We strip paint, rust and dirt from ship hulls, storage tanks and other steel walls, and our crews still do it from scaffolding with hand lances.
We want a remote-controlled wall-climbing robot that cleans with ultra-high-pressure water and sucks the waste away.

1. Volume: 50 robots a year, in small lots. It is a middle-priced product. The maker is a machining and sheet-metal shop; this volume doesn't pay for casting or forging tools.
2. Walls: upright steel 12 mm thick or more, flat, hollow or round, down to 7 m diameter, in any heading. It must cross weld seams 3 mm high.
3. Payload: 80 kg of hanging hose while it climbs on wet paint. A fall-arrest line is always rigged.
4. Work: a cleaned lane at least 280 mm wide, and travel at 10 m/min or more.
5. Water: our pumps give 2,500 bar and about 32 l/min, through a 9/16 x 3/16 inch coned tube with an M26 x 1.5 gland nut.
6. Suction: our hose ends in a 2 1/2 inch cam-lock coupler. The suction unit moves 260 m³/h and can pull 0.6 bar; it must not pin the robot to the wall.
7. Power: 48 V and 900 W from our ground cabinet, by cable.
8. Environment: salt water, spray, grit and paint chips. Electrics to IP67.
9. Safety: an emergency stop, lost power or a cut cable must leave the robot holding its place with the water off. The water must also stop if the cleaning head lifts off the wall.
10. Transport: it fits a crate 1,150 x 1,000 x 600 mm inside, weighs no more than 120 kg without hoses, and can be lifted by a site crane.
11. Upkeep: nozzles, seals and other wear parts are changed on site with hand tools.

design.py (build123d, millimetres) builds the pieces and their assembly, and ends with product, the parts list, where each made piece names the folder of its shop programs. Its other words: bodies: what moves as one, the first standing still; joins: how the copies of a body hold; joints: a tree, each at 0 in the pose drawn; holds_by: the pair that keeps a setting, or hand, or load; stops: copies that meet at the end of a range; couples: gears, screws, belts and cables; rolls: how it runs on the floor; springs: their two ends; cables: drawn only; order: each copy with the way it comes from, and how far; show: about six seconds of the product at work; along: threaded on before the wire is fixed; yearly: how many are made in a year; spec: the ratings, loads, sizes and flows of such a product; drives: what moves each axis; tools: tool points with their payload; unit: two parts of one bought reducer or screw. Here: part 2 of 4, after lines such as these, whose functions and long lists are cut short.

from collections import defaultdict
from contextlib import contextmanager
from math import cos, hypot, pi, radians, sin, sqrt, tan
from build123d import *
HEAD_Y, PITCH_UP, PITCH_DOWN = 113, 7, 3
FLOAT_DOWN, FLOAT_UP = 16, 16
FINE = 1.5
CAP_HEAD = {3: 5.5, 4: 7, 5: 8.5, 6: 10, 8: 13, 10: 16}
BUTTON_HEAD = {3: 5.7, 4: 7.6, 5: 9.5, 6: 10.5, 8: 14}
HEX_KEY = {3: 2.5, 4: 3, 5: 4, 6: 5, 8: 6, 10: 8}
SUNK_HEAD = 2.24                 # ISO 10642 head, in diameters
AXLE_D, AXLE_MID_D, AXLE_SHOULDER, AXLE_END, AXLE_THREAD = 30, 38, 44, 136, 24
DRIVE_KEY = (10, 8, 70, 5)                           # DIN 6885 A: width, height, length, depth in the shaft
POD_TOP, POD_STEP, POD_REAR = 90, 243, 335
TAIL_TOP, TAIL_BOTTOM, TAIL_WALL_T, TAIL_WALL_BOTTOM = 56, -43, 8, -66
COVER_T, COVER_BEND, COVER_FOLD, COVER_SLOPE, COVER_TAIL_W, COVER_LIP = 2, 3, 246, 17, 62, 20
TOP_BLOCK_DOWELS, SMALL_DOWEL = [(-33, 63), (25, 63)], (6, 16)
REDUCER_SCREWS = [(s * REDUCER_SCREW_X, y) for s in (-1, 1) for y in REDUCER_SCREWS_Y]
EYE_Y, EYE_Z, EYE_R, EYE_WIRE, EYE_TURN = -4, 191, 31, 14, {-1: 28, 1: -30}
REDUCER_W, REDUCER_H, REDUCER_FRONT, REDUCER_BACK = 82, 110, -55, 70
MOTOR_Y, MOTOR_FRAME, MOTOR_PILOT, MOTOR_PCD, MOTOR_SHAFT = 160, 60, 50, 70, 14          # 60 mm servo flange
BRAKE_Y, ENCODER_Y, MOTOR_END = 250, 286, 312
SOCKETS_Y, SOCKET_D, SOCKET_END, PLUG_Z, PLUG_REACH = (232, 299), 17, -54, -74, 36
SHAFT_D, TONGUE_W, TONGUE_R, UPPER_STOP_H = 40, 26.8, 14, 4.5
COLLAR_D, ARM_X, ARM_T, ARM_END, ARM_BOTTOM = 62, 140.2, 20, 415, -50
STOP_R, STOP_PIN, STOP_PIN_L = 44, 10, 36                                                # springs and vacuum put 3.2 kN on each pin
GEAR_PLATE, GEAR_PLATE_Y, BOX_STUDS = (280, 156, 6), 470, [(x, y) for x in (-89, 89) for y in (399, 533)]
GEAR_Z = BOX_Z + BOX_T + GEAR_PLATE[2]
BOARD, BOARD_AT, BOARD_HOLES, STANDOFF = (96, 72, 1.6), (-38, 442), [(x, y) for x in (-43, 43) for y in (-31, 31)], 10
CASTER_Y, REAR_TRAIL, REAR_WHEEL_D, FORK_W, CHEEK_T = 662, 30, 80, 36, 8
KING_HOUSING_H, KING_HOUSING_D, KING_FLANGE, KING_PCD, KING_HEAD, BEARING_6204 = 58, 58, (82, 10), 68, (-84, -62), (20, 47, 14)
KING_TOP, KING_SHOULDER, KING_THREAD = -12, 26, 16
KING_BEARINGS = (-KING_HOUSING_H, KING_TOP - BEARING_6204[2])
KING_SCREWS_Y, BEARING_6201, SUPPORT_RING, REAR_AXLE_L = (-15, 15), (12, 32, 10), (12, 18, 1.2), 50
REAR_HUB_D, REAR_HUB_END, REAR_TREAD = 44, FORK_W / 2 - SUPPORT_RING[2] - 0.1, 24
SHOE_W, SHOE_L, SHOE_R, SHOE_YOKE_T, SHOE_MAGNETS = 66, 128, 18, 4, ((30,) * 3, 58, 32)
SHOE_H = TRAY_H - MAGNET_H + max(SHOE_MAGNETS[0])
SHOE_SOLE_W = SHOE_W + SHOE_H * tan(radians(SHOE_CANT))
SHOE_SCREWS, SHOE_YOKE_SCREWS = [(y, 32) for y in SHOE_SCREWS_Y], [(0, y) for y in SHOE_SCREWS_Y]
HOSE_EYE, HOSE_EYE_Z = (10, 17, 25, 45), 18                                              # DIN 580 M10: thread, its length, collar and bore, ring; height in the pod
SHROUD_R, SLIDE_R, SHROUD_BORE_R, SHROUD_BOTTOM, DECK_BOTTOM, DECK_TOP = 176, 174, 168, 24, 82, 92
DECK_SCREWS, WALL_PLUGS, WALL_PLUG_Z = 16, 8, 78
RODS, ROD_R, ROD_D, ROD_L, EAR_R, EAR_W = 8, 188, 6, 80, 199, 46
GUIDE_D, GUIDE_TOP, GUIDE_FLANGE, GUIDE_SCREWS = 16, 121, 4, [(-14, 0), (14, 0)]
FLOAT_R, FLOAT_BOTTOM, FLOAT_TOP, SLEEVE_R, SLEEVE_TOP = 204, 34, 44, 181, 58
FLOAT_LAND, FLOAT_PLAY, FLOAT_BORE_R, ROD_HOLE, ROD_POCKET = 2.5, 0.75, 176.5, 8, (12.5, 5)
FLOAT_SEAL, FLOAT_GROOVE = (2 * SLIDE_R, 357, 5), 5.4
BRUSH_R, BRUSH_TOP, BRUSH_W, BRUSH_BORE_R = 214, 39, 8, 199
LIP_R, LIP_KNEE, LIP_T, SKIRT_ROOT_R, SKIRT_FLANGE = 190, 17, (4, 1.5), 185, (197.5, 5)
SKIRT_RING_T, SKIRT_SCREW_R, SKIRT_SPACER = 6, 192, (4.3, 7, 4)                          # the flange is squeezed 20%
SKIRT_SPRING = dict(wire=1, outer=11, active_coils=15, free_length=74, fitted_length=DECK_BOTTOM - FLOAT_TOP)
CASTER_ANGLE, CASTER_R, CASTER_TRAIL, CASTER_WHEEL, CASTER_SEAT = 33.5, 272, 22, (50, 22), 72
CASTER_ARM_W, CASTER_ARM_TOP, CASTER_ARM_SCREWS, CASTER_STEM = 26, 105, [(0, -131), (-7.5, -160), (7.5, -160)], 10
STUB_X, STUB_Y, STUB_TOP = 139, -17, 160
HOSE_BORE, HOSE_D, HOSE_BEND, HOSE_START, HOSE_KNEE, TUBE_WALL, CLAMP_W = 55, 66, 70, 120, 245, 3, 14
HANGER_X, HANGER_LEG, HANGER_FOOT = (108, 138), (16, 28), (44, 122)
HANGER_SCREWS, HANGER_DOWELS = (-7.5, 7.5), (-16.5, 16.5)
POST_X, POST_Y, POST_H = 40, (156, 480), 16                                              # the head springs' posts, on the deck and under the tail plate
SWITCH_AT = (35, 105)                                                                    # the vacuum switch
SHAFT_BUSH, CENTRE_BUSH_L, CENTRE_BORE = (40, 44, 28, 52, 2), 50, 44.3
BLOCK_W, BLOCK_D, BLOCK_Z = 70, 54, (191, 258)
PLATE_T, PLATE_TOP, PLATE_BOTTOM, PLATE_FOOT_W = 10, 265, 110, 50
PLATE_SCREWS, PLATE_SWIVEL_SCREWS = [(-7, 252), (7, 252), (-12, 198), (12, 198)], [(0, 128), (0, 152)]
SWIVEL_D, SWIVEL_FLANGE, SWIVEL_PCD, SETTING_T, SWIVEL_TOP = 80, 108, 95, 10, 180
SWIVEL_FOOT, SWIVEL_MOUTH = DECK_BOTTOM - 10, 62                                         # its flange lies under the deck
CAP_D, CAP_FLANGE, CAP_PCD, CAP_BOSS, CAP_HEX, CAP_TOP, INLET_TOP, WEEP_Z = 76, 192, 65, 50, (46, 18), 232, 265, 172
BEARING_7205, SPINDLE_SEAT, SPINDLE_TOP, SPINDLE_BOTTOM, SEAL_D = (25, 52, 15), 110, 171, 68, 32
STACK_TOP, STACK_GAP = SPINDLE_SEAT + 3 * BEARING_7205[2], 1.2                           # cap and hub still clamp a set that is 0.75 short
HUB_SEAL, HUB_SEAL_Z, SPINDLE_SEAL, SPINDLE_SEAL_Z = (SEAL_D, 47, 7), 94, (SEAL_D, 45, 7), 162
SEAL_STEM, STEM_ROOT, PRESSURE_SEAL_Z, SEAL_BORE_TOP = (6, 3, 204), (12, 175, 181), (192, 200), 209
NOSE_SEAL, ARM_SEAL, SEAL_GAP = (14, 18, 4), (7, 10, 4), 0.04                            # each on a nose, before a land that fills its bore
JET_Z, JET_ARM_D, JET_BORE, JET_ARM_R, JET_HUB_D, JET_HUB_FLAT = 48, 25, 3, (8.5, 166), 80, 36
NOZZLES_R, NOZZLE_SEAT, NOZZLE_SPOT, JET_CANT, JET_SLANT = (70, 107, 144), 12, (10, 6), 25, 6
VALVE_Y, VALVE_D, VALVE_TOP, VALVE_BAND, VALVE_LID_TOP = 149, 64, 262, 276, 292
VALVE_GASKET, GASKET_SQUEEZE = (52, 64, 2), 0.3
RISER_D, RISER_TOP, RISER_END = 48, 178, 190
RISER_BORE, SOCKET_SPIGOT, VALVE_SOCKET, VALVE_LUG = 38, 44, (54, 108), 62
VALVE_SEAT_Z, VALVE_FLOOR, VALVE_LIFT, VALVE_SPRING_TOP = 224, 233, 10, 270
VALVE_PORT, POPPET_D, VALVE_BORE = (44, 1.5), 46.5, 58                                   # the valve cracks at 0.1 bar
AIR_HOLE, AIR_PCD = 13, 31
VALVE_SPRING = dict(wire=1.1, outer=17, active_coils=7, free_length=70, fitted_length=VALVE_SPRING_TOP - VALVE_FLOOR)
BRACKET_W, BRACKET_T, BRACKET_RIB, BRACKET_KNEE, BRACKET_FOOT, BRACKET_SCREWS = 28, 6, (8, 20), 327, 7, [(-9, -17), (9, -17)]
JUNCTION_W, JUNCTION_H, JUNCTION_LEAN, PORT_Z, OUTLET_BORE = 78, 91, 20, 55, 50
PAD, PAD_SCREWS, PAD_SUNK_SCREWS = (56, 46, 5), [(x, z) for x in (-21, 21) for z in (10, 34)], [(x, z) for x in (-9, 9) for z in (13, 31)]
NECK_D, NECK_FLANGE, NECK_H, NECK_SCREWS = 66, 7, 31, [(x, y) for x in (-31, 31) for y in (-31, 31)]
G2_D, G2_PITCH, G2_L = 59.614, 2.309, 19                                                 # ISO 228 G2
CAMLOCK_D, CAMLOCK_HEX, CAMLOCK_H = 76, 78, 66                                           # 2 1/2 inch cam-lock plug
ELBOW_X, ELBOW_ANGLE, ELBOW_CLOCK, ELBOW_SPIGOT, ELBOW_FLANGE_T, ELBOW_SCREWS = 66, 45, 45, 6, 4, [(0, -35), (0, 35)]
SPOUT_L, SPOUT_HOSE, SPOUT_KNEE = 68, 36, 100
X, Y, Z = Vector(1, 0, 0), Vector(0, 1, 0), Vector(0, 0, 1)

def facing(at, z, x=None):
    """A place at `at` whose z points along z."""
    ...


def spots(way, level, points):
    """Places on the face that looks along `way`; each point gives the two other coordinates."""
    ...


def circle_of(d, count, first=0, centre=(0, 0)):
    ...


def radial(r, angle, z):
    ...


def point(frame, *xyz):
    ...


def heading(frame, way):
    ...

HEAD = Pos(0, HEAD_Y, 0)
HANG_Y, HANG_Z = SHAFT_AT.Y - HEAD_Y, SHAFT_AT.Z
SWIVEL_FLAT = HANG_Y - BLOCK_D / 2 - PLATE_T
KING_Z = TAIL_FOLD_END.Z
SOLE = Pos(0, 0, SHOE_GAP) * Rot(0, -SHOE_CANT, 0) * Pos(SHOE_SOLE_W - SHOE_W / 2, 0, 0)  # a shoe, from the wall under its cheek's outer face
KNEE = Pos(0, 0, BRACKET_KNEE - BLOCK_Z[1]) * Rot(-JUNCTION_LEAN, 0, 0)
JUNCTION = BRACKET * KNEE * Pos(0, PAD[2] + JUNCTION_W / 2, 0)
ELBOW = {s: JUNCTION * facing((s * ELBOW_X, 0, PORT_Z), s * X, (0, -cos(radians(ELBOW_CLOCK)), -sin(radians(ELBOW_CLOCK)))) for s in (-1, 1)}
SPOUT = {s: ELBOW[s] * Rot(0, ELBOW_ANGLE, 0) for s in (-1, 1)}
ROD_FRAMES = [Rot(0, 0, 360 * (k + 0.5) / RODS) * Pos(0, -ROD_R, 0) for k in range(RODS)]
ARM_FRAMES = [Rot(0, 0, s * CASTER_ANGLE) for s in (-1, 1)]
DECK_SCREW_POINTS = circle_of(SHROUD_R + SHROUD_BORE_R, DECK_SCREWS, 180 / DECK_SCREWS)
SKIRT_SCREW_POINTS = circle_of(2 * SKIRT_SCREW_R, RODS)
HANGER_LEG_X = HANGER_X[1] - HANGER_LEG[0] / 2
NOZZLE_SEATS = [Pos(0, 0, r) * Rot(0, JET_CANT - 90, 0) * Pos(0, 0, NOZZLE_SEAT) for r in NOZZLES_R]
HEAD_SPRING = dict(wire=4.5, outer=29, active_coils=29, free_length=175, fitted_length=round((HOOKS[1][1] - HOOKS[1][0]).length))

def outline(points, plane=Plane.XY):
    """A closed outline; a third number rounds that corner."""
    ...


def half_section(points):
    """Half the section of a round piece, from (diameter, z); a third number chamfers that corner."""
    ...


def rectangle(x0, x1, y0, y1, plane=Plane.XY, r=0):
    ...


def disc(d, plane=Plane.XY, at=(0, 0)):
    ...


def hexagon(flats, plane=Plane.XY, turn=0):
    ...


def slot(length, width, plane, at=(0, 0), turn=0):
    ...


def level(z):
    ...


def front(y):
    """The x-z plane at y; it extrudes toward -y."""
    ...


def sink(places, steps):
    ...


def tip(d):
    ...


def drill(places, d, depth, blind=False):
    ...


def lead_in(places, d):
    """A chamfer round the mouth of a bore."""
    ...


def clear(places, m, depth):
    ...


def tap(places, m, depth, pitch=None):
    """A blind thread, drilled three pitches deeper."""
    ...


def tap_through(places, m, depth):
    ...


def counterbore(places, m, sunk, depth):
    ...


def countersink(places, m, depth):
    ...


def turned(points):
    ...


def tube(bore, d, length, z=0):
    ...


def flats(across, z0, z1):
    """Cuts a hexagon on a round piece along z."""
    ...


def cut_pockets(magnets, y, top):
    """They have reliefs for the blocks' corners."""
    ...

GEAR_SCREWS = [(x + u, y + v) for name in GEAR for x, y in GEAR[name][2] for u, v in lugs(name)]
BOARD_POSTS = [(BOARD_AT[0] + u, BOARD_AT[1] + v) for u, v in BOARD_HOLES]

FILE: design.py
def make_gear_plate():
    # Carries the electrics and leads their heat to the tail plate
    w, l, t = GEAR_PLATE
    with BuildPart() as part:
        extrude(rectangle(-w / 2, w / 2, GEAR_PLATE_Y - l / 2, GEAR_PLATE_Y + l / 2, level(GEAR_Z), 4), t, dir=-Z)
        countersink(spots(-Z, GEAR_Z - t, BOX_STUDS), 6, t)  # room for the studs' weld collars
        tap_through(spots(Z, GEAR_Z, GEAR_SCREWS), 4, t)
        tap_through(spots(Z, GEAR_Z, BOARD_POSTS), 3, t)
    return part.part


def make_controller_board():
    # The bare board
    w, l, t = BOARD
    with BuildPart() as part:
        extrude(rectangle(-w / 2, w / 2, -l / 2, l / 2), t, dir=Z)
        drill(spots(Z, t, BOARD_HOLES), 3.2, t)
    return part.part


# ================================================================ rear caster
def make_king_housing():
    # The tail plate closes its top; seats N7
    (low, high), (flange, t), d, b = KING_BEARINGS, KING_FLANGE, BEARING_6204[1] - 0.02, BEARING_6204[2]
    with BuildPart() as part:
        revolve(half_section([(d, 0, 0.5), (flange, 0, 0.5), (flange, -t), (KING_HOUSING_D, -t), (KING_HOUSING_D, low, 0.5), (d, low, 0.5),
                              (d, low + b), (41, low + b), (41, high), (d, high)]), Axis.Z)
        tap_through(spots(Z, 0, circle_of(KING_PCD, 4, 45)), 6, t)
    return part.part


def make_king_pin():
    # Turns in two bearings and carries the fork
    (low, high), seat, relief = KING_HEAD, BEARING_6204[0] + 0.01, KING_THREAD - 2.2
    with BuildPart() as part:
        revolve(half_section([(0, low), (55, low, 0.5), (55, high), (KING_SHOULDER, high), (KING_SHOULDER, -KING_HOUSING_H), (seat, -KING_HOUSING_H), (seat, KING_TOP - 3, 0.7),
                              (relief, KING_TOP - 3), (relief, KING_TOP), (KING_THREAD, KING_TOP), (KING_THREAD, -1, 1.2), (0, -1)]), Axis.Z)
        for s in (-1, 1):
            extrude(rectangle(s * FORK_W / 2, s * 30, -30, 30, level(low)), high - low, dir=Z, mode=Mode.SUBTRACT)
            tap(spots(s * X, s * FORK_W / 2, [(y, (low + high) / 2) for y in KING_SCREWS_Y]), 6, 13)
    return part.part


def make_king_spacer():
    # The nut clamps both inner rings through it
    bore, low, high = BEARING_6204[0] + 0.1, KING_BEARINGS[0] + BEARING_6204[2], KING_BEARINGS[1]
    return turned([(bore, low, 0.3), (KING_SHOULDER, low, 0.3), (KING_SHOULDER, high, 0.3), (bore, high, 0.3)])


CHEEK_SCREWS = [(y, KING_Z + sum(KING_HEAD) / 2) for y in KING_SCREWS_Y]


def make_fork_cheek():
    # Carries the rear axle and a magnet shoe
    top, toe, heel = KING_Z + KING_HEAD[1], -REAR_TRAIL - SHOE_L / 2, -REAR_TRAIL + SHOE_L / 2
    with BuildPart() as part:
        extrude(outline([(-24, top, 3), (24, top, 3), (heel, 20, 8), (toe, 20, 8), (toe, 46, 8), (-24, 70, 20)], Plane.YZ), CHEEK_T / 2, both=True)
        clear(spots(X, CHEEK_T / 2, CHEEK_SCREWS), 6, CHEEK_T)
        clear(spots(X, CHEEK_T / 2, [(y - REAR_TRAIL, z) for y, z in SHOE_SCREWS]), 5, CHEEK_T)
        drill(spots(X, CHEEK_T / 2, [(-REAR_TRAIL, REAR_WHEEL_D / 2)]), BEARING_6201[0] + 0.03, CHEEK_T)
    return part.part


def make_rear_wheel():
    # It carries 2 kN on two sealed ball bearings, each good for 3 kN standing; seats N7
    seat, floor = BEARING_6201[1] - 0.02, REAR_HUB_END - BEARING_6201[2]
    half = [(28, floor), (seat, floor), (seat, REAR_HUB_END, 0.5), (REAR_HUB_D - 2, REAR_HUB_END), (REAR_HUB_D, REAR_TREAD / 2), (REAR_WHEEL_D, REAR_TREAD / 2, 2)]
    return turned(half + [(p[0], -p[1], *p[2:]) for p in half[::-1]])


def make_magnet_shoe():
    # Holds the tail down
    cheek = SOLE.inverse()
    with BuildPart() as part:
        extrude(outline([(-SHOE_L / 2, SHOE_H), (-SHOE_L / 2, 0, SHOE_R), (SHOE_L / 2, 0, SHOE_R), (SHOE_L / 2, SHOE_H)], Plane.YZ.offset(SHOE_W / 2)), SHOE_SOLE_W, dir=-X)
        split(bisect_by=Plane(cheek * Plane.YZ.location), keep=Keep.TOP)
        cut_pockets(SHOE_MAGNETS, 0, SHOE_H)
        tap(spots(Z, SHOE_H, SHOE_YOKE_SCREWS), 4, 9)
        tap([cheek * p for p in spots(-X, 0, SHOE_SCREWS)], 5, 11)
    return part.part


def make_shoe_yoke():
    # Back iron and lid of a shoe's magnets
    with BuildPart() as part:
        extrude(rectangle(1 - SHOE_W / 2, SHOE_W / 2 - 1, -SHOE_L / 2, SHOE_L / 2, level(SHOE_H), 3), SHOE_YOKE_T, dir=Z)
        clear(spots(Z, SHOE_H + SHOE_YOKE_T, SHOE_YOKE_SCREWS), 4, SHOE_YOKE_T)
    return part.part


# ================================================================ shroud
HANGER_SCREW_POINTS, HANGER_DOWEL_POINTS = ([(s * HANGER_LEG_X, HANG_Y + y) for s in (-1, 1) for y in ys] for ys in (HANGER_SCREWS, HANGER_DOWELS))
SWIVEL_SCREWS, CAP_SCREWS = circle_of(SWIVEL_PCD, 4, 45), circle_of(CAP_PCD, 6)
WALL_PORTS = [radial(SHROUD_R, 360 * k / WALL_PLUGS, WALL_PLUG_Z) for k in range(WALL_PLUGS)]
WEEP_ANGLES = range(30, 360, 60)
SWITCH_THREAD = (10, 1)


def make_shroud_deck():
    t = DECK_TOP - DECK_BOTTOM
    with BuildPart() as part:
        with BuildSketch(level(DECK_BOTTOM)):
            Circle(SHROUD_R)
            with PolarLocations((EAR_R + SHROUD_BORE_R - 10) / 2, RODS, 180 / RODS):
                RectangleRounded(EAR_R - SHROUD_BORE_R + 10, EAR_W, 9)
            with Locations((0, VALVE_Y)):
                Circle(VALVE_LUG / 2)
        extrude(amount=t)
        drill(spots(Z, DECK_TOP, [(0, 0)]), SWIVEL_D, t)
        drill(spots(Z, DECK_TOP, [(s * STUB_X, STUB_Y) for s in (-1, 1)]), HOSE_BORE + 0.3, t)
        drill(spots(Z, DECK_TOP, [(0, VALVE_Y)]), SOCKET_SPIGOT + 0.3, t)
        drill(spots(Z, DECK_TOP, HANGER_DOWEL_POINTS), SMALL_DOWEL[0] + 0.03, t)
        tap_through(spots(Z, DECK_TOP, [(s * POST_X, POST_Y[0]) for s in (-1, 1)]), 8, t)
        tap_through(spots(Z, DECK_TOP, [SWITCH_AT]), SWITCH_THREAD[0], t)
        countersink(spots(Z, DECK_TOP, DECK_SCREW_POINTS), 3, t)
        clear(spots(Z, DECK_TOP, HANGER_SCREW_POINTS + SWIVEL_SCREWS) + [f * Pos(0, 0, DECK_TOP) for f in ROD_FRAMES], 6, t)
        tap_through([f * p for f in ROD_FRAMES for p in spots(Z, DECK_TOP, GUIDE_SCREWS)], 3, t)
        tap_through([f * p for f in ARM_FRAMES for p in spots(Z, DECK_TOP, CASTER_ARM_SCREWS)], 5, t)
    return part.part


def make_shroud_wall():
    with BuildPart() as part:
        revolve(half_section([(2 * SHROUD_BORE_R, SHROUD_BOTTOM, 0.5), (2 * SLIDE_R, SHROUD_BOTTOM, 1.5), (2 * SLIDE_R, SLEEVE_TOP + FLOAT_UP),
                              (2 * SHROUD_R, SLEEVE_TOP + FLOAT_UP), (2 * SHROUD_R, DECK_BOTTOM), (2 * SHROUD_BORE_R, DECK_BOTTOM)]), Axis.Z)
        tap(spots(Z, DECK_BOTTOM, DECK_SCREW_POINTS), 3, 8)
        tap_through(WALL_PORTS, 4, SHROUD_R - SHROUD_BORE_R + 0.5)  # plugged ports, for a gauge or for rinsing
    return part.part


def make_float_ring():
    bore, land, groove = 2 * FLOAT_BORE_R, 2 * (SLIDE_R + FLOAT_PLAY), FLOAT_SEAL[1]
    high, low = SLEEVE_TOP - FLOAT_LAND, SLEEVE_TOP - FLOAT_LAND - FLOAT_GROOVE
    with BuildPart() as part:
        revolve(half_section([(bore, FLOAT_BOTTOM, 0.5), (2 * FLOAT_R, FLOAT_BOTTOM, 0.5), (2 * FLOAT_R, FLOAT_TOP, 1), (2 * SLEEVE_R, FLOAT_TOP), (2 * SLEEVE_R, SLEEVE_TOP, 1),
                              (land, SLEEVE_TOP, 0.4), (land, high), (groove, high), (groove, low), (bore, low)]), Axis.Z)
        drill([f * Pos(0, 0, FLOAT_TOP) for f in ROD_FRAMES], ROD_HOLE, FLOAT_TOP - FLOAT_BOTTOM)
        drill([f * facing((0, 0, FLOAT_BOTTOM), -Z) for f in ROD_FRAMES], *ROD_POCKET)  # the skirt shuts each rod's head in
        clear(spots(Z, FLOAT_TOP, SKIRT_SCREW_POINTS), 4, FLOAT_TOP - FLOAT_BOTTOM)
    return part.part


def make_skirt():
    # A thin, flared lip on a stiff root, inside the brush
    (r, t), (knee, edge), bore = SKIRT_FLANGE, LIP_T, FLOAT_BORE_R
    with BuildPart() as part:
        revolve(outline([(LIP_R, 0), (LIP_R + edge, 0), (LIP_R + edge, 0.5), (bore + knee + 0.5, LIP_KNEE + 1, 2), (SKIRT_ROOT_R, LIP_KNEE + 7), (SKIRT_ROOT_R, FLOAT_BOTTOM - t),
                         (r, FLOAT_BOTTOM - t), (r, FLOAT_BOTTOM), (bore, FLOAT_BOTTOM), (bore, LIP_KNEE, 5)], Plane.XZ), Axis.Z)
        drill(spots(Z, FLOAT_BOTTOM, SKIRT_SCREW_POINTS), SKIRT_SPACER[1] - 0.2, t)  # tight on the spacers
    return part.part


def make_skirt_ring():
    # In two halves, which go in over the lip. They squeeze the skirt's flange as far as the spacers let them, and clamp the brush
    top = FLOAT_BOTTOM - SKIRT_SPACER[2]
    with BuildPart() as part:
        add(tube(2 * SKIRT_ROOT_R + 2, 2 * FLOAT_R, SKIRT_RING_T, top - SKIRT_RING_T))
        split(bisect_by=Plane.YZ.offset(0.5))
        tap_through(spots(Z, top, circle_of(2 * SKIRT_SCREW_R, RODS, 180 / RODS)[:RODS // 2]), 4, SKIRT_RING_T)
    return part.part


ROD_HEAD_Z = FLOAT_BOTTOM + ROD_POCKET[1]
ROD_NUT_Z = ROD_HEAD_Z + ROD_L


def make_guide_bush():
    stop = GUIDE_TOP - ROD_NUT_Z + FLOAT_DOWN  # the rod's nut lands here
    with BuildPart() as part:
        extrude(slot(38, GUIDE_D + 2, level(DECK_TOP)), GUIDE_FLANGE)
        extrude(disc(GUIDE_D, level(DECK_TOP)), GUIDE_TOP - DECK_TOP)
        sink(spots(Z, GUIDE_TOP, [(0, 0)]), [(12.5, 0), (12.5, stop), (ROD_D + 0.2, stop), (ROD_D + 0.2, GUIDE_TOP - DECK_TOP), (0, GUIDE_TOP - DECK_TOP)])
        clear(spots(Z, DECK_TOP + GUIDE_FLANGE, GUIDE_SCREWS), 3, GUIDE_FLANGE)
    return part.part


def coil(wire, outer, fitted_length, **_):
    return tube(outer - 2 * wire, outer, fitted_length)


def make_skirt_spring():
    return coil(**SKIRT_SPRING)


def make_head_spring():
    return coil(**HEAD_SPRING)


CASTER_ARM_TIP, CASTER_ARM_CHAMFER = CASTER_SEAT + 14, 1


def make_caster_arm():
    # The head only pitches, so on a weld or a slanting lane one arm carries its whole nose: it is of tempered steel
    end = -CASTER_R - CASTER_ARM_W / 2
    with BuildPart() as part:
        extrude(outline([(-120, DECK_TOP), (-120, CASTER_ARM_TOP), (-186, CASTER_ARM_TOP), (-254, CASTER_ARM_TIP, 20), (end, CASTER_ARM_TIP), (end, CASTER_SEAT),
                         (-246, CASTER_SEAT), (-190, DECK_TOP, 10)], Plane.YZ), CASTER_ARM_W / 2, both=True)
        chamfer([e for side in part.faces().filter_by(Axis.X) for e in side.edges()], CASTER_ARM_CHAMFER)
        clear(spots(Z, CASTER_ARM_TOP, CASTER_ARM_SCREWS), 5, CASTER_ARM_TOP - DECK_TOP)
        tap_through(spots(Z, CASTER_ARM_TIP, [(0, -CASTER_R)]), CASTER_STEM, CASTER_ARM_TIP - CASTER_SEAT)
    return part.part


def make_hose_stub():
    return tube(HOSE_BORE - 2 * TUBE_WALL, HOSE_BORE, STUB_TOP - DECK_BOTTOM, DECK_BOTTOM)


STOP_HOLE = round(4 * (STOP_PIN + 4 * STOP_R * sin(radians((PITCH_UP + PITCH_DOWN) / 4)))) / 4


def make_hanger():
    """The right-hand one, with the shaft at y = 0; the left one is the same, turned about z."""
    (inner, outer), (t, w), (foot, foot_top) = HANGER_X, HANGER_LEG, HANGER_FOOT
    with BuildPart() as part:
        side = [(foot / 2, DECK_TOP), (foot / 2, foot_top), (w / 2, foot_top + 8, 8), (w / 2, HANG_Z)]
        with BuildSketch(Plane.YZ.offset(outer)) as sketch:
            add(outline(side + [(-p[0], *p[1:]) for p in side[::-1]]))
            with Locations((0, HANG_Z)):
                Circle(COLLAR_D / 2)
            for s in (-1, 1):
                fillet(sketch.vertices().sort_by_distance((s * w / 2, HANG_Z - COLLAR_D / 2 + 3))[0], 6)
        extrude(amount=-t)
        extrude(disc(COLLAR_D - 1, Plane.YZ.offset(inner), (0, HANG_Z)), outer - inner - t)
        drill(spots(X, outer, [(0, HANG_Z)]), SHAFT_BUSH[1], outer - inner)
        lead_in(spots(X, outer, [(0, HANG_Z)]), SHAFT_BUSH[1])
        drill(spots(X, outer, [(0, HANG_Z - STOP_R)]), STOP_HOLE, t)
        tap(spots(-Z, DECK_TOP, [(HANGER_LEG_X, y) for y in HANGER_SCREWS]), 6, 17)
        drill(spots(-Z, DECK_TOP, [(HANGER_LEG_X, y) for y in HANGER_DOWELS]), SMALL_DOWEL[0] - 0.02, SMALL_DOWEL[1] / 2 + 1, blind=True)
    return part.part


def make_centre_block():
    # Its bush is bedded in retaining compound, and sets on a mandrel in line with the hangers' bushes
    low, high = BLOCK_Z
    with BuildPart() as part:
        extrude(rectangle(-BLOCK_W / 2, BLOCK_W / 2, -BLOCK_D / 2, BLOCK_D / 2, level(low)), high - low, dir=Z)
        drill(spots(X, BLOCK_W / 2, [(0, HANG_Z)]), SHAFT_D + 1.5, BLOCK_W)
        drill(spots(X, BLOCK_W / 2, [(0, HANG_Z)]), CENTRE_BORE, (BLOCK_W + CENTRE_BUSH_L) / 2)
        lead_in(spots(X, BLOCK_W / 2, [(0, HANG_Z)]), CENTRE_BORE)
        tap(spots(-Y, -BLOCK_D / 2, PLATE_SCREWS), 4, 12)
        tap(spots(Z, high, [(x, BLOCK_D / 2 + y) for x, y in BRACKET_SCREWS]), 5, 10.5)
    return part.part


def make_centre_plate():
    """Its front face is at y = 0."""
    side = [(PLATE_FOOT_W / 2, PLATE_BOTTOM), (PLATE_FOOT_W / 2, BLOCK_Z[0] - 10, 8), (BLOCK_W / 2, BLOCK_Z[0]), (BLOCK_W / 2, PLATE_TOP)]
    with BuildPart() as part:
        extrude(outline(side + [(-p[0], *p[1:]) for p in side[::-1]], Plane.XZ), PLATE_T, dir=Y)
        counterbore(spots(-Y, 0, PLATE_SCREWS), 4, 4.5, PLATE_T)
        clear(spots(-Y, 0, [(x, z - drop) for x, z in PLATE_SWIVEL_SCREWS for drop in (0, SETTING_T)]), 5, PLATE_T)  # for both heights of the swivel
    return part.part

# ================================================================ swivel and nozzle rotor
def make_swivel_body():
    # It slides in the deck's bore, and is drawn up by its flange. The cap lands on the bearings' stack, not on the body
    d, top, seal = SWIVEL_D - 0.06, SWIVEL_TOP - STACK_GAP, HUB_SEAL[1]
    with BuildPart() as part:
        revolve(half_section([(SWIVEL_MOUTH, SWIVEL_FOOT, 0.5), (SWIVEL_FLANGE, SWIVEL_FOOT, 1), (SWIVEL_FLANGE, DECK_BOTTOM), (d, DECK_BOTTOM), (d, top, 1.5), (BEARING_7205[1], top, 0.8),
                              (BEARING_7205[1], SPINDLE_SEAT), (seal, SPINDLE_SEAT), (seal, HUB_SEAL_Z, 0.5), (SWIVEL_MOUTH, HUB_SEAL_Z)]), Axis.Z)
        extrude(rectangle(-20, 20, SWIVEL_FLAT, SWIVEL_D / 2, level(PLATE_BOTTOM - 2)), SWIVEL_TOP, dir=Z, mode=Mode.SUBTRACT)
        tap_through(spots(Z, DECK_BOTTOM, SWIVEL_SCREWS), 6, DECK_BOTTOM - SWIVEL_FOOT)
        tap(spots(Z, top, CAP_SCREWS), 6, 15.5)
        tap(spots(Y, SWIVEL_FLAT, PLATE_SWIVEL_SCREWS), 5, 7.5)
        drill([radial(SWIVEL_D / 2, a, WEEP_Z) for a in WEEP_ANGLES], 4.5, 16)
    return part.part


def make_setting_ring():
    # In two halves. On the deck they give the nozzles their greater stand-off; between deck and swivel's flange, the smaller
    with BuildPart() as part:
        add(tube(SWIVEL_D + 0.6, SWIVEL_FLANGE, SETTING_T, DECK_TOP))
        split(bisect_by=Plane.YZ.offset(0.3))
        clear(spots(Z, DECK_TOP + SETTING_T, SWIVEL_SCREWS[:2]), 6, SETTING_T)
    return part.part


# Behind every pressure seal, ball and cone a weep hole leads out, so that a leak shows and never loads a thread
INLET_THREAD, INLET_NOSE, WEEP_D = 30, PRESSURE_SEAL_Z[1] + 0.5, 2.5
CAP_SPIGOT = BEARING_7205[1] - 0.02                                                      # it centres the pressure seal in the bearings' own bore
INLET_PORT, INLET_SEAT, STEM_ROOM = (26, 19), (9.7, 4.8), (7, SEAL_STEM[2] + 2)          # thread, depth; the cone's mouth, passage; bore, its end


def sealing_nose(seal, tip_z, root_z):
    """The section of a nose that carries a pressure seal, and of the land that backs it."""
    d, land, seat = seal[0], seal[1] - SEAL_GAP, tip_z + seal[2]
    return [(d, tip_z, 0.5), (d, seat), (land, seat), (land, root_z)]


def make_swivel_cap():
    low, top, bore, passage = PRESSURE_SEAL_Z[0], SEAL_BORE_TOP, NOSE_SEAL[1], SEAL_STEM[0] + 0.5
    spigot, seat, roof = CAP_SPIGOT, SPINDLE_SEAL[1], SPINDLE_SEAL_Z + SPINDLE_SEAL[2]
    with BuildPart() as part:
        revolve(half_section([(seat + 1, STACK_TOP), (spigot, STACK_TOP, 0.5), (spigot, SWIVEL_TOP), (CAP_D, SWIVEL_TOP), (CAP_D, CAP_FLANGE, 1), (CAP_BOSS, CAP_FLANGE),
                              (CAP_BOSS, CAP_TOP, 3), (INLET_THREAD, CAP_TOP), (INLET_THREAD, top + 3), (INLET_THREAD + 0.6, top + 3), (INLET_THREAD + 0.6, top),
                              (bore, top, 0.8), (bore, low), (passage, low), (passage, SWIVEL_TOP + 2), (34, SWIVEL_TOP + 2), (34, roof), (seat, roof),
                              (seat, SPINDLE_SEAL_Z), (seat + 1, SPINDLE_SEAL_Z - 2)]), Axis.Z)
        flats(CAP_HEX[0], CAP_TOP - CAP_HEX[1], CAP_TOP)
        clear(spots(Z, CAP_FLANGE, CAP_SCREWS), 6, CAP_FLANGE - SWIVEL_TOP)
        drill([radial(spigot / 2, a, WEEP_Z) for a in WEEP_ANGLES], 4.5, 11)
        drill([radial(CAP_BOSS / 2, 150, top + 1.5)], WEEP_D, 11)
    return part.part


def make_water_inlet():
    """The port is that of a 9/16 x 3/16 inch coned high-pressure tube: M26 x 1.5, and a 60 degree seat on which the tube's 7.14 tip lands midway."""
    (m, depth), (mouth, passage), (room, room_top) = INLET_PORT, INLET_SEAT, STEM_ROOM
    root, port = SEAL_BORE_TOP + 2, INLET_TOP - depth
    with BuildPart() as part:
        revolve(half_section([(room, INLET_NOSE), *sealing_nose(NOSE_SEAL, INLET_NOSE, root), (INLET_THREAD, root, 1.2), (INLET_THREAD, CAP_TOP - 3), (INLET_THREAD - 2.4, CAP_TOP - 3),
                              (INLET_THREAD - 2.4, CAP_TOP), (36, CAP_TOP), (36, INLET_TOP, 1), (m, INLET_TOP), (m, port + 3), (m + 0.6, port + 3), (m + 0.6, port), (mouth, port),
                              (passage, port - (mouth - passage) / 2 * sqrt(3)), (passage, room_top + tip(room - passage)), (room, room_top)]), Axis.Z)
        flats(32, CAP_TOP, INLET_TOP - 8)
        drill([radial(16, 180, port + 1.5)], WEEP_D, 4)
    return part.part


SPINDLE_THREAD, SPINDLE_THREAD_Z, SPINDLE_BORE, SPINDLE_STEP = 24, (80.5, 94), 8.5, SPINDLE_BOTTOM + 66


def make_spindle():
    # Hollow. Two bearings in tandem take the water's 7 kN of thrust, for 2000 hours; the third faces them, and holds the rotor when the water is off.
    # The pressure seal runs on its hard-chromed stem, which is ground in one holding with the bearings' seat, true to 0.005
    (low, high), (stem, bore, end), (root, root_top, cone_top) = SPINDLE_THREAD_Z, SEAL_STEM, STEM_ROOT
    with BuildPart() as part:
        revolve(half_section([(SPINDLE_BORE, SPINDLE_BOTTOM), *sealing_nose(NOSE_SEAL, SPINDLE_BOTTOM, low), (SPINDLE_THREAD, low, 1.2), (SPINDLE_THREAD, high), (SPINDLE_THREAD - 2.4, high),
                              (SPINDLE_THREAD - 2.4, high + 3), (BEARING_7205[0], high + 3), (BEARING_7205[0], STACK_TOP), (SEAL_D, STACK_TOP), (SEAL_D, SPINDLE_TOP, 1.5),
                              (root, SPINDLE_TOP), (root, root_top), (stem, cone_top), (stem, end, 0.4), (bore, end),
                              (bore, SPINDLE_STEP + tip(SPINDLE_BORE - bore)), (SPINDLE_BORE, SPINDLE_STEP)]), Axis.Z)
        drill(spots(Z, SPINDLE_TOP, circle_of(21, 2)), 4.2, 5, blind=True)  # for the pin spanner that holds it while the hub goes on
    return part.part


JET_THREAD, JET_PORT, JET_HUB_Z, HUB_FLOOR = 14, 14, (JET_Z - 14, JET_Z + 14, HUB_SEAL_Z - 2), SPINDLE_BOTTOM - STACK_GAP
JET_PORTS = [radial(JET_HUB_FLAT, 90 * k, JET_Z) for k in range(4)]
JET_SEAL_BORE, JET_FEED = (ARM_SEAL[1], JET_HUB_FLAT - JET_ARM_R[0] + 0.5), (4.5, JET_HUB_FLAT - 2)
HUB_NECK_D, HUB_WEEPS = 50, circle_of(2 * (JET_HUB_FLAT - JET_PORT - 2), 4)


def make_jet_hub():
    # Screws on the spindle, clamps its bearings, and feeds the four arms
    (low, high), (bottom, top, neck), pilot = SPINDLE_THREAD_Z, JET_HUB_Z, BEARING_7205[0] + 0.04
    with BuildPart() as part:
        revolve(half_section([(0, bottom), (JET_HUB_D, bottom, 0.5), (JET_HUB_D, top, 0.5), (HUB_NECK_D, top), (HUB_NECK_D, neck, 1), (SEAL_D, neck), (SEAL_D, SPINDLE_SEAT, 1), (pilot, SPINDLE_SEAT, 0.3), (pilot, high),
                              (SPINDLE_THREAD, high), (SPINDLE_THREAD, low), (SPINDLE_THREAD + 0.6, low), (SPINDLE_THREAD + 0.6, low - 4), (NOSE_SEAL[1], low - 4, 0.8),
                              (NOSE_SEAL[1], HUB_FLOOR), (8, HUB_FLOOR), (8, JET_Z - 3), (0, JET_Z - 3 - tip(8))]), Axis.Z)
        extrude(rectangle(-JET_HUB_FLAT, JET_HUB_FLAT, -JET_HUB_FLAT, JET_HUB_FLAT), SPINDLE_SEAT, dir=Z, mode=Mode.INTERSECT)
        tap(JET_PORTS, JET_THREAD, JET_PORT, FINE)
        drill(JET_PORTS, *JET_SEAL_BORE, blind=True)
        drill(JET_PORTS, *JET_FEED)
        drill(spots(-Z, bottom, HUB_WEEPS), WEEP_D, JET_Z - bottom)
        drill([radial(HUB_NECK_D / 2, 45, low - 2)], WEEP_D, 14)
    return part.part


JET_THREAD_R, PLUG_THREAD, PLUG_CORE, PLUG_BALL = (JET_HUB_FLAT - JET_PORT + 1, JET_HUB_FLAT + 10), (8, 10), (6.8, 13), 6
PLUG_SEAT = JET_ARM_R[1] - PLUG_CORE[1] - tip(PLUG_CORE[0] - JET_BORE)
BALL_R = PLUG_SEAT + sqrt(PLUG_BALL ** 2 - JET_BORE ** 2) / 2
NOZZLE_PORT = [(5, 5.8), (4.2, 7), (1.5, NOZZLE_SEAT)]
ARM_FLAT = (11, JET_ARM_R[1] - 20)


def make_jet_arm():
    """Along z, from the rotor's axis; the nozzles point along -x and outward."""
    # Each nozzle seals with its tip on the floor of its port, so its thread stays dry. A screw presses a ball into the arm's end.
    # The flat on its back lies level at the right slant: the cross is laid on parallels, and the nuts are locked.
    # The rotor is proved at 3750 bar, which leaves the edges of its cross holes in compression
    (root, end), (low, high), (m, tapped_to), (core, drilled_to) = JET_ARM_R, JET_THREAD_R, PLUG_THREAD, PLUG_CORE
    (port, threaded), (port_core, floor), feed = NOZZLE_PORT
    with BuildPart() as part:
        revolve(half_section([(JET_BORE, root), *sealing_nose(ARM_SEAL, root, low), (JET_THREAD, low, 1.2), (JET_THREAD, high), (JET_THREAD - 2.4, high), (JET_THREAD - 2.4, high + 3),
                              (JET_ARM_D, high + 3, 1), (JET_ARM_D, end, 0.5), (m, end), (m, end - tapped_to), (core, end - tapped_to), (core, end - drilled_to), (JET_BORE, PLUG_SEAT)]), Axis.Z)
        drill([p * Pos(0, 0, NOZZLE_SPOT[1]) for p in NOZZLE_SEATS], *NOZZLE_SPOT)
        sink(NOZZLE_SEATS, [(port, 0), (port, threaded), (port_core, threaded), (port_core, floor), (0, floor + tip(port_core))])
        drill(NOZZLE_SEATS, *feed)
        back = Rot(0, 0, JET_SLANT) * facing((ARM_FLAT[0], 0, 0), X, Z)
        extrude(rectangle(ARM_FLAT[1], end, -JET_ARM_D / 2, JET_ARM_D / 2, Plane(back)), JET_ARM_D / 2, dir=heading(back, Z), mode=Mode.SUBTRACT)
        drill([back * Pos(end - drilled_to + 1.5, 0, 0)], WEEP_D, ARM_FLAT[0])
    return part.part


# ================================================================ vacuum relief valve
VALVE_THREAD, SEAT_THREAD, LID_THREAD, LID_BORE = 45, 60, 52, 45
LID_FOOT = VALVE_BAND + VALVE_GASKET[2] - GASKET_SQUEEZE
LID_THREAD_Z = (LID_FOOT - 9, LID_FOOT - 2.5)
AIR_HOLES, RISER_FOOT = circle_of(AIR_PCD, 6), VALVE_SOCKET[1] - 10.5


def make_valve_socket():
    # Welded into the deck. It is low, so that a driver passes over it to the centre plate's screws
    d, top = VALVE_SOCKET
    return turned([(RISER_BORE, DECK_BOTTOM, 1), (SOCKET_SPIGOT, DECK_BOTTOM, 0.5), (SOCKET_SPIGOT, DECK_TOP), (d, DECK_TOP), (d, top, 0.5), (VALVE_THREAD, top),
                   (VALVE_THREAD, RISER_FOOT), (VALVE_THREAD + 0.6, RISER_FOOT), (VALVE_THREAD + 0.6, RISER_FOOT - 2.5), (RISER_BORE, RISER_FOOT - 2.5)])


def make_valve_riser():
    relief, seat = VALVE_THREAD - 2.4, VALVE_SOCKET[1]
    return turned([(RISER_BORE, RISER_FOOT, 0.5), (VALVE_THREAD, RISER_FOOT, 1.2), (VALVE_THREAD, seat - 2.5), (relief, seat - 2.5), (relief, seat), (RISER_D, seat),
                   (RISER_D, RISER_TOP), (relief, RISER_TOP), (relief, RISER_TOP + 2.5), (VALVE_THREAD, RISER_TOP + 2.5), (VALVE_THREAD, RISER_END, 1.2), (RISER_BORE, RISER_END, 0.5)])


def make_valve_body():
    # The chamber and its threads
    return turned([(VALVE_THREAD, RISER_TOP), (VALVE_D, RISER_TOP, 1), (VALVE_D, VALVE_TOP), (SEAT_THREAD, VALVE_TOP), (SEAT_THREAD, VALVE_TOP - 14), (SEAT_THREAD + 0.6, VALVE_TOP - 14),
                   (SEAT_THREAD + 0.6, VALVE_TOP - 17), (VALVE_BORE, VALVE_TOP - 17), (VALVE_BORE, RISER_END), (VALVE_THREAD, RISER_END)])


def make_valve_seat():
    # The rim of its underside is the seat; six air holes lie within it
    roof = VALVE_SEAT_Z + VALVE_PORT[1]
    with BuildPart() as part:
        revolve(half_section([(8.2, roof), (VALVE_PORT[0], roof), (VALVE_PORT[0], VALVE_SEAT_Z), (53, VALVE_SEAT_Z, 1), (53, VALVE_TOP - 13), (SEAT_THREAD, VALVE_TOP - 13, 1.2), (SEAT_THREAD, VALVE_TOP - 3), (SEAT_THREAD - 2.4, VALVE_TOP - 3),
                              (SEAT_THREAD - 2.4, VALVE_TOP), (70, VALVE_TOP, 0.5), (70, VALVE_BAND, 0.5), (LID_THREAD, VALVE_BAND), (LID_THREAD, VALVE_BAND - 10), (LID_THREAD + 0.6, VALVE_BAND - 10),
                              (LID_THREAD + 0.6, VALVE_BAND - 13), (LID_THREAD - 4, VALVE_BAND - 13), (LID_THREAD - 4, VALVE_FLOOR), (8.2, VALVE_FLOOR)]), Axis.Z)
        drill(spots(-Z, roof, AIR_HOLES), AIR_HOLE, VALVE_FLOOR - roof)
    return part.part


def make_valve_lid():
    low, high = LID_THREAD_Z
    with BuildPart() as part:
        revolve(half_section([(LID_BORE, low), (LID_THREAD, low, 1.2), (LID_THREAD, high), (LID_THREAD - 2.4, high), (LID_THREAD - 2.4, LID_FOOT),
                              (62, LID_FOOT), (62, VALVE_LID_TOP, 2), (0, VALVE_LID_TOP), (0, VALVE_LID_TOP - 4), (LID_BORE, VALVE_LID_TOP - 4)]), Axis.Z)
        drill([radial(31, a, VALVE_BAND + 7.5) for a in range(120, 241, 30)], 8, 11)  # air inlets at the back and on top, 1180 mm2 in all
        drill(spots(Z, VALVE_LID_TOP, AIR_HOLES + [(0, 0)]), AIR_HOLE, 4)
    return part.part


POPPET_SHOULDER = VALVE_FLOOR + VALVE_LIFT


def make_valve_poppet():
    # Drawn off its seat when the vacuum is too strong
    return turned([(0, VALVE_SEAT_Z - 5), (POPPET_D, VALVE_SEAT_Z - 5, 1), (POPPET_D, VALVE_SEAT_Z), (8, VALVE_SEAT_Z), (8, POPPET_SHOULDER), (4.5, POPPET_SHOULDER), (4.5, POPPET_SHOULDER + 2),
                   (6, POPPET_SHOULDER + 2), (6, POPPET_SHOULDER + 12, 0.8), (0, POPPET_SHOULDER + 12)])


def make_spring_keeper():
    # Screws on the poppet's stem, and stops its lift
    with BuildPart() as part:
        revolve(half_section([(0, POPPET_SHOULDER), (12.5, POPPET_SHOULDER, 0.5), (12.5, VALVE_SPRING_TOP), (20, VALVE_SPRING_TOP), (20, VALVE_SPRING_TOP + 5, 0.5), (0, VALVE_SPRING_TOP + 5)]), Axis.Z)
        tap(spots(-Z, POPPET_SHOULDER, [(0, 0)]), 6, 14)
    return part.part


def make_valve_spring():
    return coil(**VALVE_SPRING)


# ================================================================ suction line
def make_bracket():
    """The origin is the middle of the foot's rear edge."""
    t, (rib_w, rib) = BRACKET_T, BRACKET_RIB
    up = lambda y, z: tuple(point(KNEE, 0, y, z))[1:]
    knee = lambda off: (-off, up(0, 0)[1] + off * tan(radians(JUNCTION_LEAN / 2)))
    with BuildPart() as part:
        extrude(outline([(0, 0), (*knee(0), 6), up(0, 42), up(-t, 42), knee(t), (-t, BRACKET_FOOT, 4.5), (-rib - 6, BRACKET_FOOT), (-rib - 6, 0)], Plane.YZ), BRACKET_W / 2, both=True)
        extrude(outline([(-1, 1), knee(1), up(-1, 42), up(-t - 2, 42), knee(rib), (-rib, BRACKET_FOOT, 4.5), (-rib - 6, BRACKET_FOOT), (-rib - 6, 1)], Plane.YZ), rib_w / 2, both=True)
        clear(spots(Z, BRACKET_FOOT, BRACKET_SCREWS), 5, BRACKET_FOOT)
        tap_through([KNEE * p for p in spots(Y, 0, PAD_SUNK_SCREWS)], 4, t)
    return part.part


def make_bracket_pad():
    w, h, t = PAD
    with BuildPart() as part:
        extrude(rectangle(-w / 2, w / 2, 0, h, Plane.XZ, 2), t, dir=Y)
        clear(spots(-Y, 0, PAD_SCREWS), 4, t)
        countersink(spots(Y, t, PAD_SUNK_SCREWS), 4, t)
    return part.part


def make_junction():
    h = JUNCTION_W / 2
    with BuildPart() as part:
        extrude(rectangle(-h, h, -h, h), JUNCTION_H, dir=Z)
        drill(spots(X, h, [(0, PORT_Z)]), HOSE_BORE + 0.3, JUNCTION_W)
        drill(spots(Z, JUNCTION_H, [(0, 0)]), OUTLET_BORE, JUNCTION_H - PORT_Z)
        tap(spots(Z, JUNCTION_H, NECK_SCREWS), 5, 11)
        tap(spots(-Y, -h, PAD_SCREWS), 4, 9)
        tap([JUNCTION.inverse() * ELBOW[s] * p for s in (-1, 1) for p in spots(Z, h - ELBOW_X, ELBOW_SCREWS)], 4, 10)
    return part.part


def make_neck():
    h = JUNCTION_W / 2
    with BuildPart() as part:
        extrude(rectangle(-h, h, -h, h, r=2), NECK_FLANGE, dir=Z)
        revolve(half_section([(0, 0), (NECK_D, 0), (NECK_D, NECK_H), (G2_D - 3.6, NECK_H), (G2_D - 3.6, NECK_H + 4), (G2_D, NECK_H + 4), (G2_D, NECK_H + G2_L, 1.8), (0, NECK_H + G2_L)]), Axis.Z)
        drill(spots(-Z, 0, [(0, 0)]), OUTLET_BORE, NECK_H + G2_L)
        clear(spots(Z, NECK_FLANGE, NECK_SCREWS), 5, NECK_FLANGE)
    return part.part


ELBOW_SEAT = JUNCTION_W / 2 - ELBOW_X


def make_elbow_flange():
    with BuildPart() as part:
        with BuildSketch(level(ELBOW_SEAT)):
            Circle(HOSE_BORE / 2 + 5)
            SlotCenterToCenter(2 * ELBOW_SCREWS[1][1], 13, rotation=90)
            Circle(HOSE_BORE / 2 + 0.15, mode=Mode.SUBTRACT)
        extrude(amount=ELBOW_FLANGE_T)
        clear(spots(Z, ELBOW_SEAT + ELBOW_FLANGE_T, ELBOW_SCREWS), 4, ELBOW_FLANGE_T)
    return part.part


def mitred(z0, z1, side):
    with BuildPart() as part:
        add(tube(HOSE_BORE - 2 * TUBE_WALL, HOSE_BORE, z1 - z0, z0))
        split(bisect_by=Plane((0, 0, 0), z_dir=(-sin(radians(ELBOW_ANGLE / 2)), 0, side * cos(radians(ELBOW_ANGLE / 2)))), keep=Keep.TOP)
    return part.part


def make_elbow_root():
    return mitred(ELBOW_SEAT - ELBOW_SPIGOT, 20, -1)


def make_elbow_spout():
    return mitred(-20, SPOUT_L, 1)


# ================================================================ bought parts
def hose(s):
    foot = [point(HEAD, s * STUB_X, STUB_Y, z) for z in (HOSE_START, HOSE_KNEE)]
    with BuildPart() as part:
        with BuildLine() as path:
            FilletPolyline(*foot, point(SPOUT[s], 0, 0, SPOUT_KNEE), point(SPOUT[s], 0, 0, SPOUT_HOSE), radius=HOSE_BEND)
        with BuildSketch(Plane(foot[0])):
            Circle(HOSE_D / 2)
            Circle(HOSE_BORE / 2, mode=Mode.SUBTRACT)
        sweep(path=path.line)
    return part.part


def make_left_hose():
    return hose(-1)


def make_right_hose():
    return hose(1)


def make_hose_clamp():
    with BuildPart() as part:
        add(tube(HOSE_D, HOSE_D + 2.4, CLAMP_W))
        extrude(rectangle(-9, 9, HOSE_D / 2 + 0.5, HOSE_D / 2 + 9, r=2), CLAMP_W, dir=Z)
    return part.part


def make_camlock_adapter():
    d, h = CAMLOCK_D, CAMLOCK_H
    with BuildPart() as part:
        revolve(half_section([(G2_D, 0), (CAMLOCK_HEX, 0), (CAMLOCK_HEX + 14, 4), (CAMLOCK_HEX + 14, 24), (CAMLOCK_HEX - 1, 28), (d, 28), (d, h, 1.5), (58, h), (54, G2_L + 3), (G2_D, G2_L + 3)]), Axis.Z)
        extrude(hexagon(CAMLOCK_HEX, turn=0), h, mode=Mode.INTERSECT)
        with Locations((0, 0, h - 13)):  # the groove for the cams
            Torus(d / 2 + 4, 9, mode=Mode.SUBTRACT)
    return part.part


def screw(m, length, head, key, key_top):
    with BuildPart() as part:
        revolve(half_section([(0, -length), (m, -length, 0.1 * m), *head]), Axis.Z)
        extrude(hexagon(key, level(key_top)), -0.4 * m, mode=Mode.SUBTRACT)
    return part.part


def cap_screw(m, length):
    return screw(m, length, [(m, 0), (CAP_HEAD[m], 0), (CAP_HEAD[m], m, 0.1 * m), (0, m)], HEX_KEY[m], m)


def button_screw(m, length):
    d, h = BUTTON_HEAD[m], 0.55 * m
    return screw(m, length, [(m, 0), (d, 0), (d, 0.15 * h), (0.85 * d, 0.55 * h), (0.5 * d, h), (0, h)], HEX_KEY[m] * 0.75, h)


def sunk_screw(m, length):
    return screw(m, length, [(m, (m - SUNK_HEAD * m) / 2), (SUNK_HEAD * m, 0), (0, 0)], HEX_KEY[m] * 0.8, 0)


def set_screw(m, length):
    return screw(m, length, [(m, 0), (0, 0)], m / 2, 0)


def nut(m, flats, h):
    with BuildPart() as part:
        revolve(half_section([(m, 0), (flats, 0), (1.16 * flats, 0.06 * flats), (1.16 * flats, h - 0.06 * flats), (flats, h), (m, h)]), Axis.Z)
        extrude(hexagon(flats), h, mode=Mode.INTERSECT)
    return part.part


def dowel(d, length, edge=None):
    return turned([(0, 0), (d, 0, edge or d / 10), (d, length, edge or d / 10), (0, length)])


def bush(bore, d, length, flange, t):
    """Its flange stands on z = 0; it is oversize for the press."""
    play, over = (0.12, 0.08) if bore > 20 else (0.06, 0.04)
    return turned([(bore + play, t, 0.4), (flange, t), (flange, 0), (d + over, 0), (d + over, t - length, 0.4), (bore + play, t - length, 0.4)])


def make_centre_bush():
    bore, d, h = SHAFT_D + 0.12, SHAFT_BUSH[1], CENTRE_BUSH_L / 2
    return turned([(bore, -h, 0.5), (d, -h, 0.4), (d, h, 0.4), (bore, h, 0.5)])


def inner_ring(bore, d, b):
    return tube(bore, bore + 0.32 * (d - bore), b)


def outer_ring(bore, d, b):
    return turned([(bore + 0.32 * (d - bore) + 0.2, 0.3), (d - 0.3 * (d - bore), 0.3), (d - 0.3 * (d - bore), 0), (d, 0), (d, b), (d - 0.3 * (d - bore), b),
                   (d - 0.3 * (d - bore), b - 0.3), (bore + 0.32 * (d - bore) + 0.2, b - 0.3)])


def lip_seal(bore, d, b):
    return turned([(d + 0.2, 0), (d + 0.2, b), (bore + 2, b), (bore - 0.4, b - 1), (bore + 2, b - 2), (bore - 0.4, 1.5), (bore + 3, 1), (bore + 4, b - 2), (d - 3, b - 2), (d - 3, 0)])


def key(width, height, length, _):
    with BuildPart() as part:
        extrude(slot(length, width, Plane.YZ, turn=90), height)
    return part.part


def make_float_seal():
    """Its lip points to the outside air, which presses it on the shroud."""
    bore, d, b = FLOAT_SEAL
    return turned([(d + 0.2, 0), (d + 0.2, b), (d - 3, b), (d - 3, 2), (bore + 0.8, b), (bore - 0.6, b - 0.5), (d - 4.5, 0)])


def make_brush():
    """It stops spray and chips, and lets air through. Its bristles are drawn as one band."""
    d, bore, flange = 2 * BRUSH_R, 2 * (BRUSH_R - BRUSH_W), FLOAT_BOTTOM - SKIRT_SPACER[2]
    return turned([(bore, 0), (d, 0), (d, BRUSH_TOP), (2 * FLOAT_R + 1, BRUSH_TOP), (2 * FLOAT_R + 1, FLOAT_BOTTOM), (2 * BRUSH_BORE_R, FLOAT_BOTTOM),
                   (2 * BRUSH_BORE_R, flange), (bore, flange)])


def shoulder_screw(d, length, m, threaded, head, head_h):
    """ISO 7379; the underside of its head is at z = 0."""
    with BuildPart() as part:
        revolve(half_section([(0, -length - threaded), (m, -length - threaded, 0.1 * m), (m, -length), (d - 0.02, -length, 0.2), (d - 0.02, 0), (head, 0), (head, head_h, 0.5), (0, head_h)]), Axis.Z)
        extrude(hexagon(d / 2, level(head_h)), -head_h / 2, mode=Mode.SUBTRACT)
    return part.part


def make_spring_post():
    with BuildPart() as part:
        revolve(half_section([(0, -9), (8, -9, 0.8), (8, 0), (17, 0), (17, 5), (14, 5), (14, POST_H - 3), (8, POST_H - 3), (8, POST_H + 3), (14, POST_H + 3), (14, POST_H + 6, 0.5), (0, POST_H + 6)]), Axis.Z)
        flats(15, 0, 5)
    return part.part


SWITCH_H = 36


def make_vacuum_switch():
    m = SWITCH_THREAD[0]
    with BuildPart() as part:
        revolve(half_section([(0, -9), (m, -9, 0.8), (m, 0), (24, 0), (24, 9), (21, 9), (21, 28, 2), (11, 28), (11, SWITCH_H), (0, SWITCH_H)]), Axis.Z)
        flats(22, 0, 9)
        drill(spots(-Z, -9, [(0, 0)]), 4, 12)
    return part.part


EYE_FOOT = POD_TOP - 30


def make_eye_bolt():
    with BuildPart() as part:
        with Locations(Pos(0, 0, EYE_Z) * Rot(90, 0, 0)):
            Torus(EYE_R, EYE_WIRE / 2)
        revolve(half_section([(0, EYE_FOOT), (16, EYE_FOOT, 1), (16, EYE_Z - EYE_R - 8), (11, EYE_Z - EYE_R), (0, EYE_Z - EYE_R)]), Axis.Z)
    return part.part


def make_hose_eye():
    """Its collar stands on z = 0, and its ring lies in the x-z plane."""
    m, length, collar, ring = HOSE_EYE
    with BuildPart() as part:
        with Locations(Pos(0, 0, ring / 2 + 0.5) * Rot(90, 0, 0)):
            Torus((ring + collar) / 4, (ring - collar) / 4)
        revolve(half_section([(0, -length), (m, -length, 1), (m, 0), (collar, 0), (collar, 4), (collar - 8, 8), (0, 8)]), Axis.Z)
    return part.part


def magnet(height, length, width):
    with BuildPart() as part:
        Box(length, width, height, align=(Align.CENTER, Align.CENTER, Align.MAX))
    return part.part


MOTOR_SCREWS = circle_of(MOTOR_PCD, 4, 45)
MOTOR = facing((0, MOTOR_Y, 0), Y, X)  # z runs rearward from the motor's flange; y points down


def make_reducer_case():
    h = REDUCER_H / 2
    with BuildPart() as part:
        extrude(rectangle(REDUCER_FRONT, REDUCER_BACK, -h, h, Plane.YZ, 4), REDUCER_W / 2, both=True)
        extrude(disc(64, front(REDUCER_BACK)), MOTOR_Y - REDUCER_BACK - 20, dir=Y)
        extrude(rectangle(-32, 32, -32, 32, front(MOTOR_Y), 5), 22, dir=-Y)
        extrude(disc(55.4, Plane.YZ), REDUCER_W / 2, both=True, mode=Mode.SUBTRACT)
        extrude(disc(96, Plane.YZ), 26, both=True, mode=Mode.SUBTRACT)
        sink([MOTOR], [(MOTOR_PILOT + 0.04, 0), (MOTOR_PILOT + 0.04, 4), (34, 4), (34, 34), (24.4, 34), (24.4, MOTOR_Y - 30), (0, MOTOR_Y - 30)])
        tap_through(spots(Z, h, REDUCER_SCREWS), 8, 17)
        tap_through(spots(Y, MOTOR_Y, MOTOR_SCREWS), 5, 13)
    return part.part


def make_reducer_input():
    """Clamp hub, planetary stages and bevel pinion, drawn as one."""
    return turned([(MOTOR_SHAFT, -5), (32, -5), (32, -32), (24, -32), (24, 46 - MOTOR_Y), (16, 30 - MOTOR_Y), (0, 30 - MOTOR_Y), (0, -31), (MOTOR_SHAFT, -31)])


def make_reducer_output():
    """Hollow shaft and crown wheel, along z."""
    h = REDUCER_W / 2
    with BuildPart() as part:
        revolve(half_section([(AXLE_MID_D, -h, 0.5), (55, -h), (55, -25.95), (64, -25.95), (64, -18), (55, -18), (55, 9), (60, 9), (92, 13), (92, 22), (64, 22), (64, 25.95), (55, 25.95),
                              (55, h), (AXLE_MID_D, h, 0.5)]), Axis.Z)
        extrude(rectangle(0, AXLE_MID_D / 2 + 3.3, -DRIVE_KEY[0] / 2, DRIVE_KEY[0] / 2), h, both=True, mode=Mode.SUBTRACT)
    return part.part


def motor_section(y0, y1, bore, socket=None):
    """A length of the motor's frame, with its corners fluted for the screws."""
    h = MOTOR_FRAME / 2
    extrude(rectangle(-h, h, -h, h, level(y0 - MOTOR_Y), 3), y1 - y0, dir=Z)
    drill(spots(Z, y1 - MOTOR_Y, MOTOR_SCREWS), 13, y1 - max(y0, MOTOR_Y + 8))
    if socket:
        extrude(disc(SOCKET_D, front(h), (0, socket - MOTOR_Y)), -SOCKET_END - h, dir=Y)
    drill(spots(-Z, y0 - MOTOR_Y, [(0, 0)]), *bore)


def make_motor_stator():
    with BuildPart() as part:
        motor_section(MOTOR_Y, BRAKE_Y, (MOTOR_SHAFT + 0.2, BRAKE_Y - MOTOR_Y), SOCKETS_Y[0])
        add(tube(MOTOR_SHAFT + 0.2, MOTOR_PILOT, 3, -3))
        add(tube(10, 33, 66, 14), mode=Mode.SUBTRACT)
        clear(spots(-Z, 0, MOTOR_SCREWS), 5, 8)
    return part.part


def make_motor_brake():
    with BuildPart() as part:
        motor_section(BRAKE_Y, ENCODER_Y, (MOTOR_SHAFT + 0.2, ENCODER_Y - BRAKE_Y))
    return part.part


def make_motor_encoder():
    with BuildPart() as part:
        motor_section(ENCODER_Y, MOTOR_END, (MOTOR_SHAFT + 0.2, 12), SOCKETS_Y[1])
    return part.part


def make_motor_rotor():
    end = ENCODER_Y - MOTOR_Y + 10
    return turned([(0, -30), (MOTOR_SHAFT, -30, 0.5), (MOTOR_SHAFT, 16), (32, 16), (32, 78), (MOTOR_SHAFT, 78), (MOTOR_SHAFT, end), (0, end)])


PLUG_TOP = TAIL_BOTTOM - COVER_T - 1


def make_motor_plug():
    """Keyed angle plug; its cable leaves along +x."""
    top = PLUG_TOP
    with BuildPart() as part:
        revolve(half_section([(SOCKET_D, top), (22, top, 1), (22, top - 11), (19, top - 11), (19, PLUG_Z - 9, 2), (0, PLUG_Z - 9), (0, SOCKET_END), (SOCKET_D, SOCKET_END)]), Axis.Z)
        extrude(disc(15, Plane.YZ, (0, PLUG_Z)), PLUG_REACH)
    return part.part


def make_caster_stem():
    return turned([(0, CASTER_SEAT - 8), (38, CASTER_SEAT - 8), (40, CASTER_SEAT - 4), (34, CASTER_SEAT), (CASTER_STEM, CASTER_SEAT), (CASTER_STEM, CASTER_SEAT + 30, 1), (0, CASTER_SEAT + 30)])
